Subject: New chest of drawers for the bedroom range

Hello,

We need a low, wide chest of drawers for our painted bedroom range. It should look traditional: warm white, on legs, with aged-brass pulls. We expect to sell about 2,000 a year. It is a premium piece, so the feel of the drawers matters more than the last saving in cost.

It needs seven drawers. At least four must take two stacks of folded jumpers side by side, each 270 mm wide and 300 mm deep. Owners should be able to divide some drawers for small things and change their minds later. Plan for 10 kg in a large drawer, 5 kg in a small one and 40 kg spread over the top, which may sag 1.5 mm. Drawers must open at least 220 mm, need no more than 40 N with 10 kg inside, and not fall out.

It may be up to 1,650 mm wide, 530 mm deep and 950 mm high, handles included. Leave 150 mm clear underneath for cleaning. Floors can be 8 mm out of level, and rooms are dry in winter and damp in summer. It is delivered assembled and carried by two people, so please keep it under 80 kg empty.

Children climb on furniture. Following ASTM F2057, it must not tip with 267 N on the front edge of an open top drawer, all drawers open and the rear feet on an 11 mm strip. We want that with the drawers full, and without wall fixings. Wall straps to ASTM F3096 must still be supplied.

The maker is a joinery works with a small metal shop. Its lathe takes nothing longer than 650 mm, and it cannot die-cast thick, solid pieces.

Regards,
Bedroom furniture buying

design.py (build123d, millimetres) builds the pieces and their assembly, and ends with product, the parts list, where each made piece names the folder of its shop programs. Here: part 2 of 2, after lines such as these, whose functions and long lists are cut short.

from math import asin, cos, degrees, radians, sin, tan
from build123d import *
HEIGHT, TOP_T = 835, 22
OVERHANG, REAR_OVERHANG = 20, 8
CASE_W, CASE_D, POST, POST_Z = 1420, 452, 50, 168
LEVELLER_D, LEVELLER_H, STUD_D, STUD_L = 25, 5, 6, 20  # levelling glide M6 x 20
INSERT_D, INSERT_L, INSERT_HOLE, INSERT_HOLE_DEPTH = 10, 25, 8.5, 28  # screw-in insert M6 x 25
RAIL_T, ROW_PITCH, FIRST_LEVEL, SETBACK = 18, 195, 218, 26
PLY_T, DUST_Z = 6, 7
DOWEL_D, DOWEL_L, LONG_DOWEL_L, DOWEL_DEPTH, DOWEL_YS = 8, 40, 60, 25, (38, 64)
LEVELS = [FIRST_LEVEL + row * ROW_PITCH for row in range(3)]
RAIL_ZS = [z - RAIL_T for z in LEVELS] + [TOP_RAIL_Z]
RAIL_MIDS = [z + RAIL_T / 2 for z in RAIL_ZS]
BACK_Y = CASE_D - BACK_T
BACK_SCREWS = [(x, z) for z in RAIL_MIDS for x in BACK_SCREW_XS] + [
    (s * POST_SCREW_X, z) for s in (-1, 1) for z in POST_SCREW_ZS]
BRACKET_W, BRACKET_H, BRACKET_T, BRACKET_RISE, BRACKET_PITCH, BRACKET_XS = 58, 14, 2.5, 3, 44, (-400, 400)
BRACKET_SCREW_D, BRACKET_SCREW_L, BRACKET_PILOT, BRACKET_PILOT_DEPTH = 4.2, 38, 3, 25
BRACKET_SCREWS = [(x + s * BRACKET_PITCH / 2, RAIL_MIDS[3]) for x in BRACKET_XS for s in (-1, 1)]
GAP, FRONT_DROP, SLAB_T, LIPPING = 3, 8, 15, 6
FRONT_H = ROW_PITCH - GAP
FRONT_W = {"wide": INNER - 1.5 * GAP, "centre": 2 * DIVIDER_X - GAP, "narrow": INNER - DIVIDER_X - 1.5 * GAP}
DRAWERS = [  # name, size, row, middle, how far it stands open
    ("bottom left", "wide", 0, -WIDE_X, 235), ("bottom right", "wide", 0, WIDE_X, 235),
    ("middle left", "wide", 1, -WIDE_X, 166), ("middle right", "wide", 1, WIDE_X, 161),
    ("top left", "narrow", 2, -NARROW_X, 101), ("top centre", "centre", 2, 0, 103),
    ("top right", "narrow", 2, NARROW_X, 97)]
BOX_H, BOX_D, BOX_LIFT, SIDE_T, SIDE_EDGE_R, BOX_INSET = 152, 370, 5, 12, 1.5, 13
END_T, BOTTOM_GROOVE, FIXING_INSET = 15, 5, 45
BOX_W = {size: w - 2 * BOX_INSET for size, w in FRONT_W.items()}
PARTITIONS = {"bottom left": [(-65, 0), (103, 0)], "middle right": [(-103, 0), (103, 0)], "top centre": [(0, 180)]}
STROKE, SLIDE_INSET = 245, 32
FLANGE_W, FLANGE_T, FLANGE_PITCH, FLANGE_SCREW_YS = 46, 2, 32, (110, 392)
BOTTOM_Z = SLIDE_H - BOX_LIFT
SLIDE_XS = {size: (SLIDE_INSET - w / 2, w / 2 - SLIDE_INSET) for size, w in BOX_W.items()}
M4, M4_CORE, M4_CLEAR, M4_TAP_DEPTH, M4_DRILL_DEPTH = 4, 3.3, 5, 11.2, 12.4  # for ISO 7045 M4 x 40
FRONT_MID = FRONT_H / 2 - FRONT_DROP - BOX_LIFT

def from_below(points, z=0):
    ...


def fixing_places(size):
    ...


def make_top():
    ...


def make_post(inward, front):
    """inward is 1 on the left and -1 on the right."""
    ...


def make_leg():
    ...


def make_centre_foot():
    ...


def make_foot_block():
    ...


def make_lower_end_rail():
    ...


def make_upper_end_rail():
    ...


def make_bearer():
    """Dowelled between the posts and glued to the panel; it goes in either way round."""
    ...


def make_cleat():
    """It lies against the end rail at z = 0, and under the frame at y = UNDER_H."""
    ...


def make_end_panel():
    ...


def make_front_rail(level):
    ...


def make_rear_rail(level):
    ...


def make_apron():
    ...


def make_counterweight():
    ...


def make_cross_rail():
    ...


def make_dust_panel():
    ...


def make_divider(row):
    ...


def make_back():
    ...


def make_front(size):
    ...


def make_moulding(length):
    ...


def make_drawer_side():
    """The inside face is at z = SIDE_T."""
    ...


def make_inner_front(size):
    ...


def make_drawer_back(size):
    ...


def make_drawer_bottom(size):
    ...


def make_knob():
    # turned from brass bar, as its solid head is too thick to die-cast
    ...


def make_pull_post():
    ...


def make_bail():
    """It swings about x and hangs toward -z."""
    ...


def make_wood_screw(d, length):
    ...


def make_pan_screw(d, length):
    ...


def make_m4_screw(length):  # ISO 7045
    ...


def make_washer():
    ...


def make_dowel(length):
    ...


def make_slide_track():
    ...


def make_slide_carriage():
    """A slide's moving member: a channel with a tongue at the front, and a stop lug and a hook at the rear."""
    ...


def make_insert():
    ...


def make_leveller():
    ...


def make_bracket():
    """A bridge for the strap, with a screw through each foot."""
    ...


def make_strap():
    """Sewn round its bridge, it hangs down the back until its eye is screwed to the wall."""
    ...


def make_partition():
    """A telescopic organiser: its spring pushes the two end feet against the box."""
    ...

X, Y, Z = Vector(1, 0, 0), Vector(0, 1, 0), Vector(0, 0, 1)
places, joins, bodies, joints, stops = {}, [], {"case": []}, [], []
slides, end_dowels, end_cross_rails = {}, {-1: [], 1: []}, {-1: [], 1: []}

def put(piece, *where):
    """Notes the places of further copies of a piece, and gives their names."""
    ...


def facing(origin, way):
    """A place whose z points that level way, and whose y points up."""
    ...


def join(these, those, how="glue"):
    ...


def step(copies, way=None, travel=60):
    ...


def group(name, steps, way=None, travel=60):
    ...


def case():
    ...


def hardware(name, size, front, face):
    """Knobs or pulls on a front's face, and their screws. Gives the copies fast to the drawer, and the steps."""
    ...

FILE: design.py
def drawer(name, size, row, x, out, front_rails):
    kind, half = size.capitalize(), BOX_W[size] / 2
    box = Pos(x, SETBACK - out, LEVELS[row] + BOX_LIFT)
    mid, inside = box * Pos(0, BOX_D / 2), box * facing((0, BOX_D - END_T, 0), -Y)
    slab = box * facing((0, 0, FRONT_MID), -Y)
    joints.append({"name": name, "type": "slide", "on": "case", "moves": name, "at": box.position, "axis": -Y,
                   "range": [-out, STROKE - out]})

    left, right = [put("Drawer side", mid * facing((s * half, 0, 0), -s * X)) for s in (-1, 1)]
    ends = put(kind + " inner front", box * facing((0, 0, 0), Y)) + put(kind + " drawer back", inside * Pos(0, 0, -END_T))
    bottom = put(kind + " drawer bottom", mid * Pos(0, 0, BOTTOM_Z))
    join(left + right + bottom, ends)

    front = put(kind + " front", slab)
    edges = put(kind + " moulding", *[slab * Rot(0, 0, a) * Pos(0, -FRONT_H / 2) for a in (0, 180)])
    edges += put("End moulding", *[slab * Rot(0, 0, a) * Pos(0, -FRONT_W[size] / 2) for a in (90, 270)])
    fixings = put("Wood screw", *[box * facing((fx, END_T, FRONT_MID), Y) for fx, _ in fixing_places(size)])
    join(edges, front)
    fittings, fitting_steps = hardware(name, size, front, slab * Pos(0, 0, SLAB_T))

    partitions = put("Partition", *[mid * Location((px, 0, BOTTOM_Z + PLY_T), (0, 0, a)) for px, a in PARTITIONS.get(name, [])])
    join(partitions, bottom, "rests")  # their springs also press them against the box's ends
    tracks, carriages = slides[name]
    screws = put("Slide screw", *[box * seat for seat in from_below([(u, END_T / 2) for u in SLIDE_XS[size]], -FLANGE_T)])
    bodies[name] = left + right + ends + bottom + front + edges + fixings + fittings + partitions + carriages + screws
    stops.extend([{"joint": name, "at": -out, "between": edges[:1] + front_rails[row]},
                  {"joint": name, "at": STROKE - out, "between": carriages[:1] + tracks[:1]}])

    steps = [step(ends[:1]), step(bottom, Y), step(ends[1:], Y), step(left, -X), step(right, X)]
    steps += group(name + " front", [step(front)] + [step([edge], -Y) for edge in edges], -Y)
    steps += [step(fixings, Y)] + fitting_steps + [step([partition], Z, 150) for partition in partitions]
    return group(name, steps, -Y, BOX_D + 50) + [step(screws, -Z, 30)]


def copies(piece, shape):
    return [place * shape for place in places[piece]]


if __name__ == "__main__":
    front_rails, order = case()
    for steps in reversed([drawer(*entry, front_rails) for entry in DRAWERS]):  # from the top row down
        order += steps
    bridges = [facing((x, CASE_D, RAIL_MIDS[3]), Y) for x in BRACKET_XS]
    order += [step(put("Back", facing((0, BACK_Y, RAIL_ZS[0]), Y)), Y),
              step(put("Back screw", *[facing((x, CASE_D, z), Y) for x, z in BACK_SCREWS]), Y),
              *[step(put("Strap bracket", bridge) + put("Wall strap", bridge), Y) for bridge in bridges],
              step(put("Bracket screw", *[facing((x, CASE_D + BRACKET_T, z), Y) for x, z in BRACKET_SCREWS]), Y)]

    assembly = Compound(children=[
        *copies("Top", make_top()),  # Top
        *copies("Front left post", make_post(1, True)),  # Front left post
        *copies("Front right post", make_post(-1, True)),  # Front right post
        *copies("Rear left post", make_post(1, False)),  # Rear left post
        *copies("Rear right post", make_post(-1, False)),  # Rear right post
        *copies("Leg", make_leg()),  # Leg
        *copies("Centre foot", make_centre_foot()),  # Centre foot
        *copies("Foot block", make_foot_block()),  # Foot block
        *copies("Lower end rail", make_lower_end_rail()),  # Lower end rail
        *copies("Upper end rail", make_upper_end_rail()),  # Upper end rail
        *copies("Bearer", make_bearer()),  # Bearer
        *copies("Cleat", make_cleat()),  # Cleat
        *copies("End panel", make_end_panel()),  # End panel
        *copies("Apron", make_apron()),  # Apron
        *copies("Lower front rail", make_front_rail(0)),  # Lower front rail
        *copies("Middle front rail", make_front_rail(1)),  # Middle front rail
        *copies("Upper front rail", make_front_rail(2)),  # Upper front rail
        *copies("Top front rail", make_front_rail(3)),  # Top front rail
        *copies("Lower rear rail", make_rear_rail(0)),  # Lower rear rail
        *copies("Rear rail", make_rear_rail(1)),  # Rear rail
        *copies("Upper rear rail", make_rear_rail(2)),  # Upper rear rail
        *copies("Top rear rail", make_rear_rail(3)),  # Top rear rail
        *copies("Cross rail", make_cross_rail()),  # Cross rail
        *copies("Dust panel", make_dust_panel()),  # Dust panel
        *copies("Divider", make_divider(0)),  # Divider
        *copies("Upper divider", make_divider(2)),  # Upper divider
        *copies("Back", make_back()),  # Back
        *copies("Counterweight", make_counterweight()),  # Counterweight
        *copies("Wide front", make_front("wide")),  # Wide front
        *copies("Centre front", make_front("centre")),  # Centre front
        *copies("Narrow front", make_front("narrow")),  # Narrow front
        *copies("Wide moulding", make_moulding(FRONT_W["wide"])),  # Wide moulding
        *copies("Centre moulding", make_moulding(FRONT_W["centre"])),  # Centre moulding
        *copies("Narrow moulding", make_moulding(FRONT_W["narrow"])),  # Narrow moulding
        *copies("End moulding", make_moulding(FRONT_H)),  # End moulding
        *copies("Drawer side", make_drawer_side()),  # Drawer side
        *copies("Wide inner front", make_inner_front("wide")),  # Wide inner front
        *copies("Centre inner front", make_inner_front("centre")),  # Centre inner front
        *copies("Narrow inner front", make_inner_front("narrow")),  # Narrow inner front
        *copies("Wide drawer back", make_drawer_back("wide")),  # Wide drawer back
        *copies("Centre drawer back", make_drawer_back("centre")),  # Centre drawer back
        *copies("Narrow drawer back", make_drawer_back("narrow")),  # Narrow drawer back
        *copies("Wide drawer bottom", make_drawer_bottom("wide")),  # Wide drawer bottom
        *copies("Centre drawer bottom", make_drawer_bottom("centre")),  # Centre drawer bottom
        *copies("Narrow drawer bottom", make_drawer_bottom("narrow")),  # Narrow drawer bottom
        *copies("Knob", make_knob()),  # Knob
        *copies("Pull post", make_pull_post()),  # Pull post
        *copies("Bail", make_bail()),  # Bail
        *copies("Partition", make_partition()),  # Partition
        *copies("Slide track", make_slide_track()),  # Slide track
        *copies("Slide carriage", make_slide_carriage()),  # Slide carriage
        *copies("Insert", make_insert()),  # Insert
        *copies("Leveller", make_leveller()),  # Leveller
        *copies("Dowel", make_dowel(DOWEL_L)),  # Dowel
        *copies("Long dowel", make_dowel(LONG_DOWEL_L)),  # Long dowel
        *copies("Wood screw", make_wood_screw(3.5, 25)),  # Wood screw
        *copies("Top screw", make_wood_screw(4, 35)),  # Top screw
        *copies("Block screw", make_wood_screw(4, 35)),  # Block screw
        *copies("Long screw", make_wood_screw(4, 50)),  # Long screw
        *copies("Back screw", make_wood_screw(3, 30)),  # Back screw

        *copies("Slide screw", make_wood_screw(3.5, 16)),  # Slide screw
        *copies("Wall strap", make_strap()),  # Wall strap
        *copies("Strap bracket", make_bracket()),  # Strap bracket
        *copies("Bracket screw", make_pan_screw(BRACKET_SCREW_D, BRACKET_SCREW_L)),  # Bracket screw
        *copies("Hardware screw", make_m4_screw(40)),  # Hardware screw
        *copies("Washer", make_washer()),  # Washer
    ])

    def made(material, finish, *names, **more):
        return {name: {"folder": name.lower().replace(" ", "_"), "material": material, "finish": finish, **more}
                for name in names}

    def sized(*kinds):
        return [f"{size.capitalize()} {kind}" for kind in kinds for size in FRONT_W]

    def thread(male, d, pitch, length):
        return {"male": male, "d": d, "pitch": pitch, "from": [0, 0, 0], "to": [0, 0, length]}

    WHITE, HONEY, BRASS = "#ecebe4 paint", "oak", "antique brass"
    SLIDE = "concealed ball-bearing drawer slide 380, base-fixed, 245 travel, 30 kg a pair, with out-stop and hold-in catch"
    RESTRAINT = "anti-tip strap 20 x 250 on a two-screw bridge, 267 N"
    product = {
        "name": "Seven-drawer dresser",
        "yearly": 2000,
        "pieces": {
            # case, fronts and boxes are sprayed after gluing
            **made("MDF", WHITE, "Top", "End panel"),
            **made("plywood", WHITE, *sized("front")),
            **made("MDF", "MDF", "Back"),
            **made("maple", WHITE, "Front left post", "Front right post", "Rear left post", "Rear right post", "Leg",
                   "Centre foot", "Lower end rail", "Upper end rail", "Apron", "Lower front rail", "Middle front rail",
                   "Upper front rail", "Top front rail", "Divider", "Upper divider"),
            **made("pine", WHITE, "End moulding", *sized("moulding")),
            **made("maple", "maple", "Lower rear rail", "Rear rail", "Upper rear rail", "Top rear rail", "Cross rail",
                   "Bearer", "Cleat", "Foot block"),
            **made("mild steel S235", "black paint", "Counterweight"),

            **made("cherry", HONEY, "Drawer side", *sized("inner front", "drawer back")),
            **made("plywood", "plywood", "Dust panel"),
            **made("plywood", "#8a8684 paint", *sized("drawer bottom")),
            # the brass and the plating are also darkened and lacquered, for the aged look
            **made("brass C360", BRASS, "Knob", threads=[thread(False, M4, 0.7, M4_TAP_DEPTH)]),
            **made("zinc", BRASS, "Pull post", threads=[thread(False, M4, 0.7, M4_TAP_DEPTH)]),
            **made("zinc", BRASS, "Bail"),
            "Partition": {"bought": "spring-loaded drawer organiser 100 high", "material": "ABS",
                          "finish": "white plastic", "grams": 190},
            "Slide track": {"bought": SLIDE, "material": "galvanised steel DX51D", "finish": "zinc steel", "grams": 300},
            "Slide carriage": {"bought": SLIDE, "material": "galvanised steel DX51D", "finish": "zinc steel"},
            "Insert": {"bought": "screw-in insert for wood M6 x 25", "material": "zinc", "finish": "zinc steel",
                       "threads": [thread(True, INSERT_D, -2.5, INSERT_L), thread(False, STUD_D, 1, INSERT_L)]},
            # a steel stud in a plastic foot
            "Leveller": {"bought": "levelling glide M6 x 20", "material": "mild steel S235", "finish": "black plastic",
                         "threads": [thread(True, STUD_D, 1, STUD_L)]},
            "Dowel": {"bought": "fluted beech dowel 8 x 40", "material": "beech", "finish": "beech"},
            "Long dowel": {"bought": "fluted beech dowel 8 x 60", "material": "beech", "finish": "beech"},
            "Wood screw": {"bought": "WOOD 3.5x25"},
            "Top screw": {"bought": "WOOD 4x35"},
            "Block screw": {"bought": "WOOD 4x35"},
            "Long screw": {"bought": "WOOD 4x50"},
            "Back screw": {"bought": "WOOD 3x30"},
            "Slide screw": {"bought": "WOOD 3.5x16"},
            "Strap bracket": {"bought": RESTRAINT, "material": "mild steel S235", "finish": "zinc steel"},
            "Wall strap": {"bought": RESTRAINT, "material": "nylon webbing", "finish": "black fabric"},
            "Bracket screw": {"bought": "TAPPING 4.2x38"},
            "Hardware screw": {"bought": "ISO7045 M4x40"},
            "Washer": {"bought": "large washer M4, 4.3 x 15 x 1.25", "material": "mild steel S235", "finish": "zinc steel"},
        },
        "bodies": bodies,
        "joins": joins,
        "joints": joints,
        "stops": stops,
        "order": order,
        "carries": [{"on": ["Top-1"], "newtons": 400}] + [
            {"on": [f"{bottom}-{i + 1}"], "newtons": newtons}
            for bottom, newtons in zip(sized("drawer bottom"), (100, 100, 50)) for i in range(len(places[bottom]))],
        "show": [
            {"move": {name: -out for name, _, _, _, out in DRAWERS}, "seconds": 1.3},
            {"move": {"middle left bail 1": 75, "middle left bail 2": 75}, "seconds": 0.6},
            {"move": {"middle left": STROKE - DRAWERS[2][4]}, "seconds": 1.3},
            {"move": {"middle left bail 1": 0, "middle left bail 2": 0}, "seconds": 0.5},
            {"move": {"middle left": -DRAWERS[2][4], "top centre": STROKE - DRAWERS[5][4]}, "seconds": 1.2},
            {"move": {name: 0 for name, *_ in DRAWERS}, "seconds": 1.2},
        ],
        "spec": {"size": [CASE_W + 2 * OVERHANG, None, HEIGHT], "grams": 98000},
    }
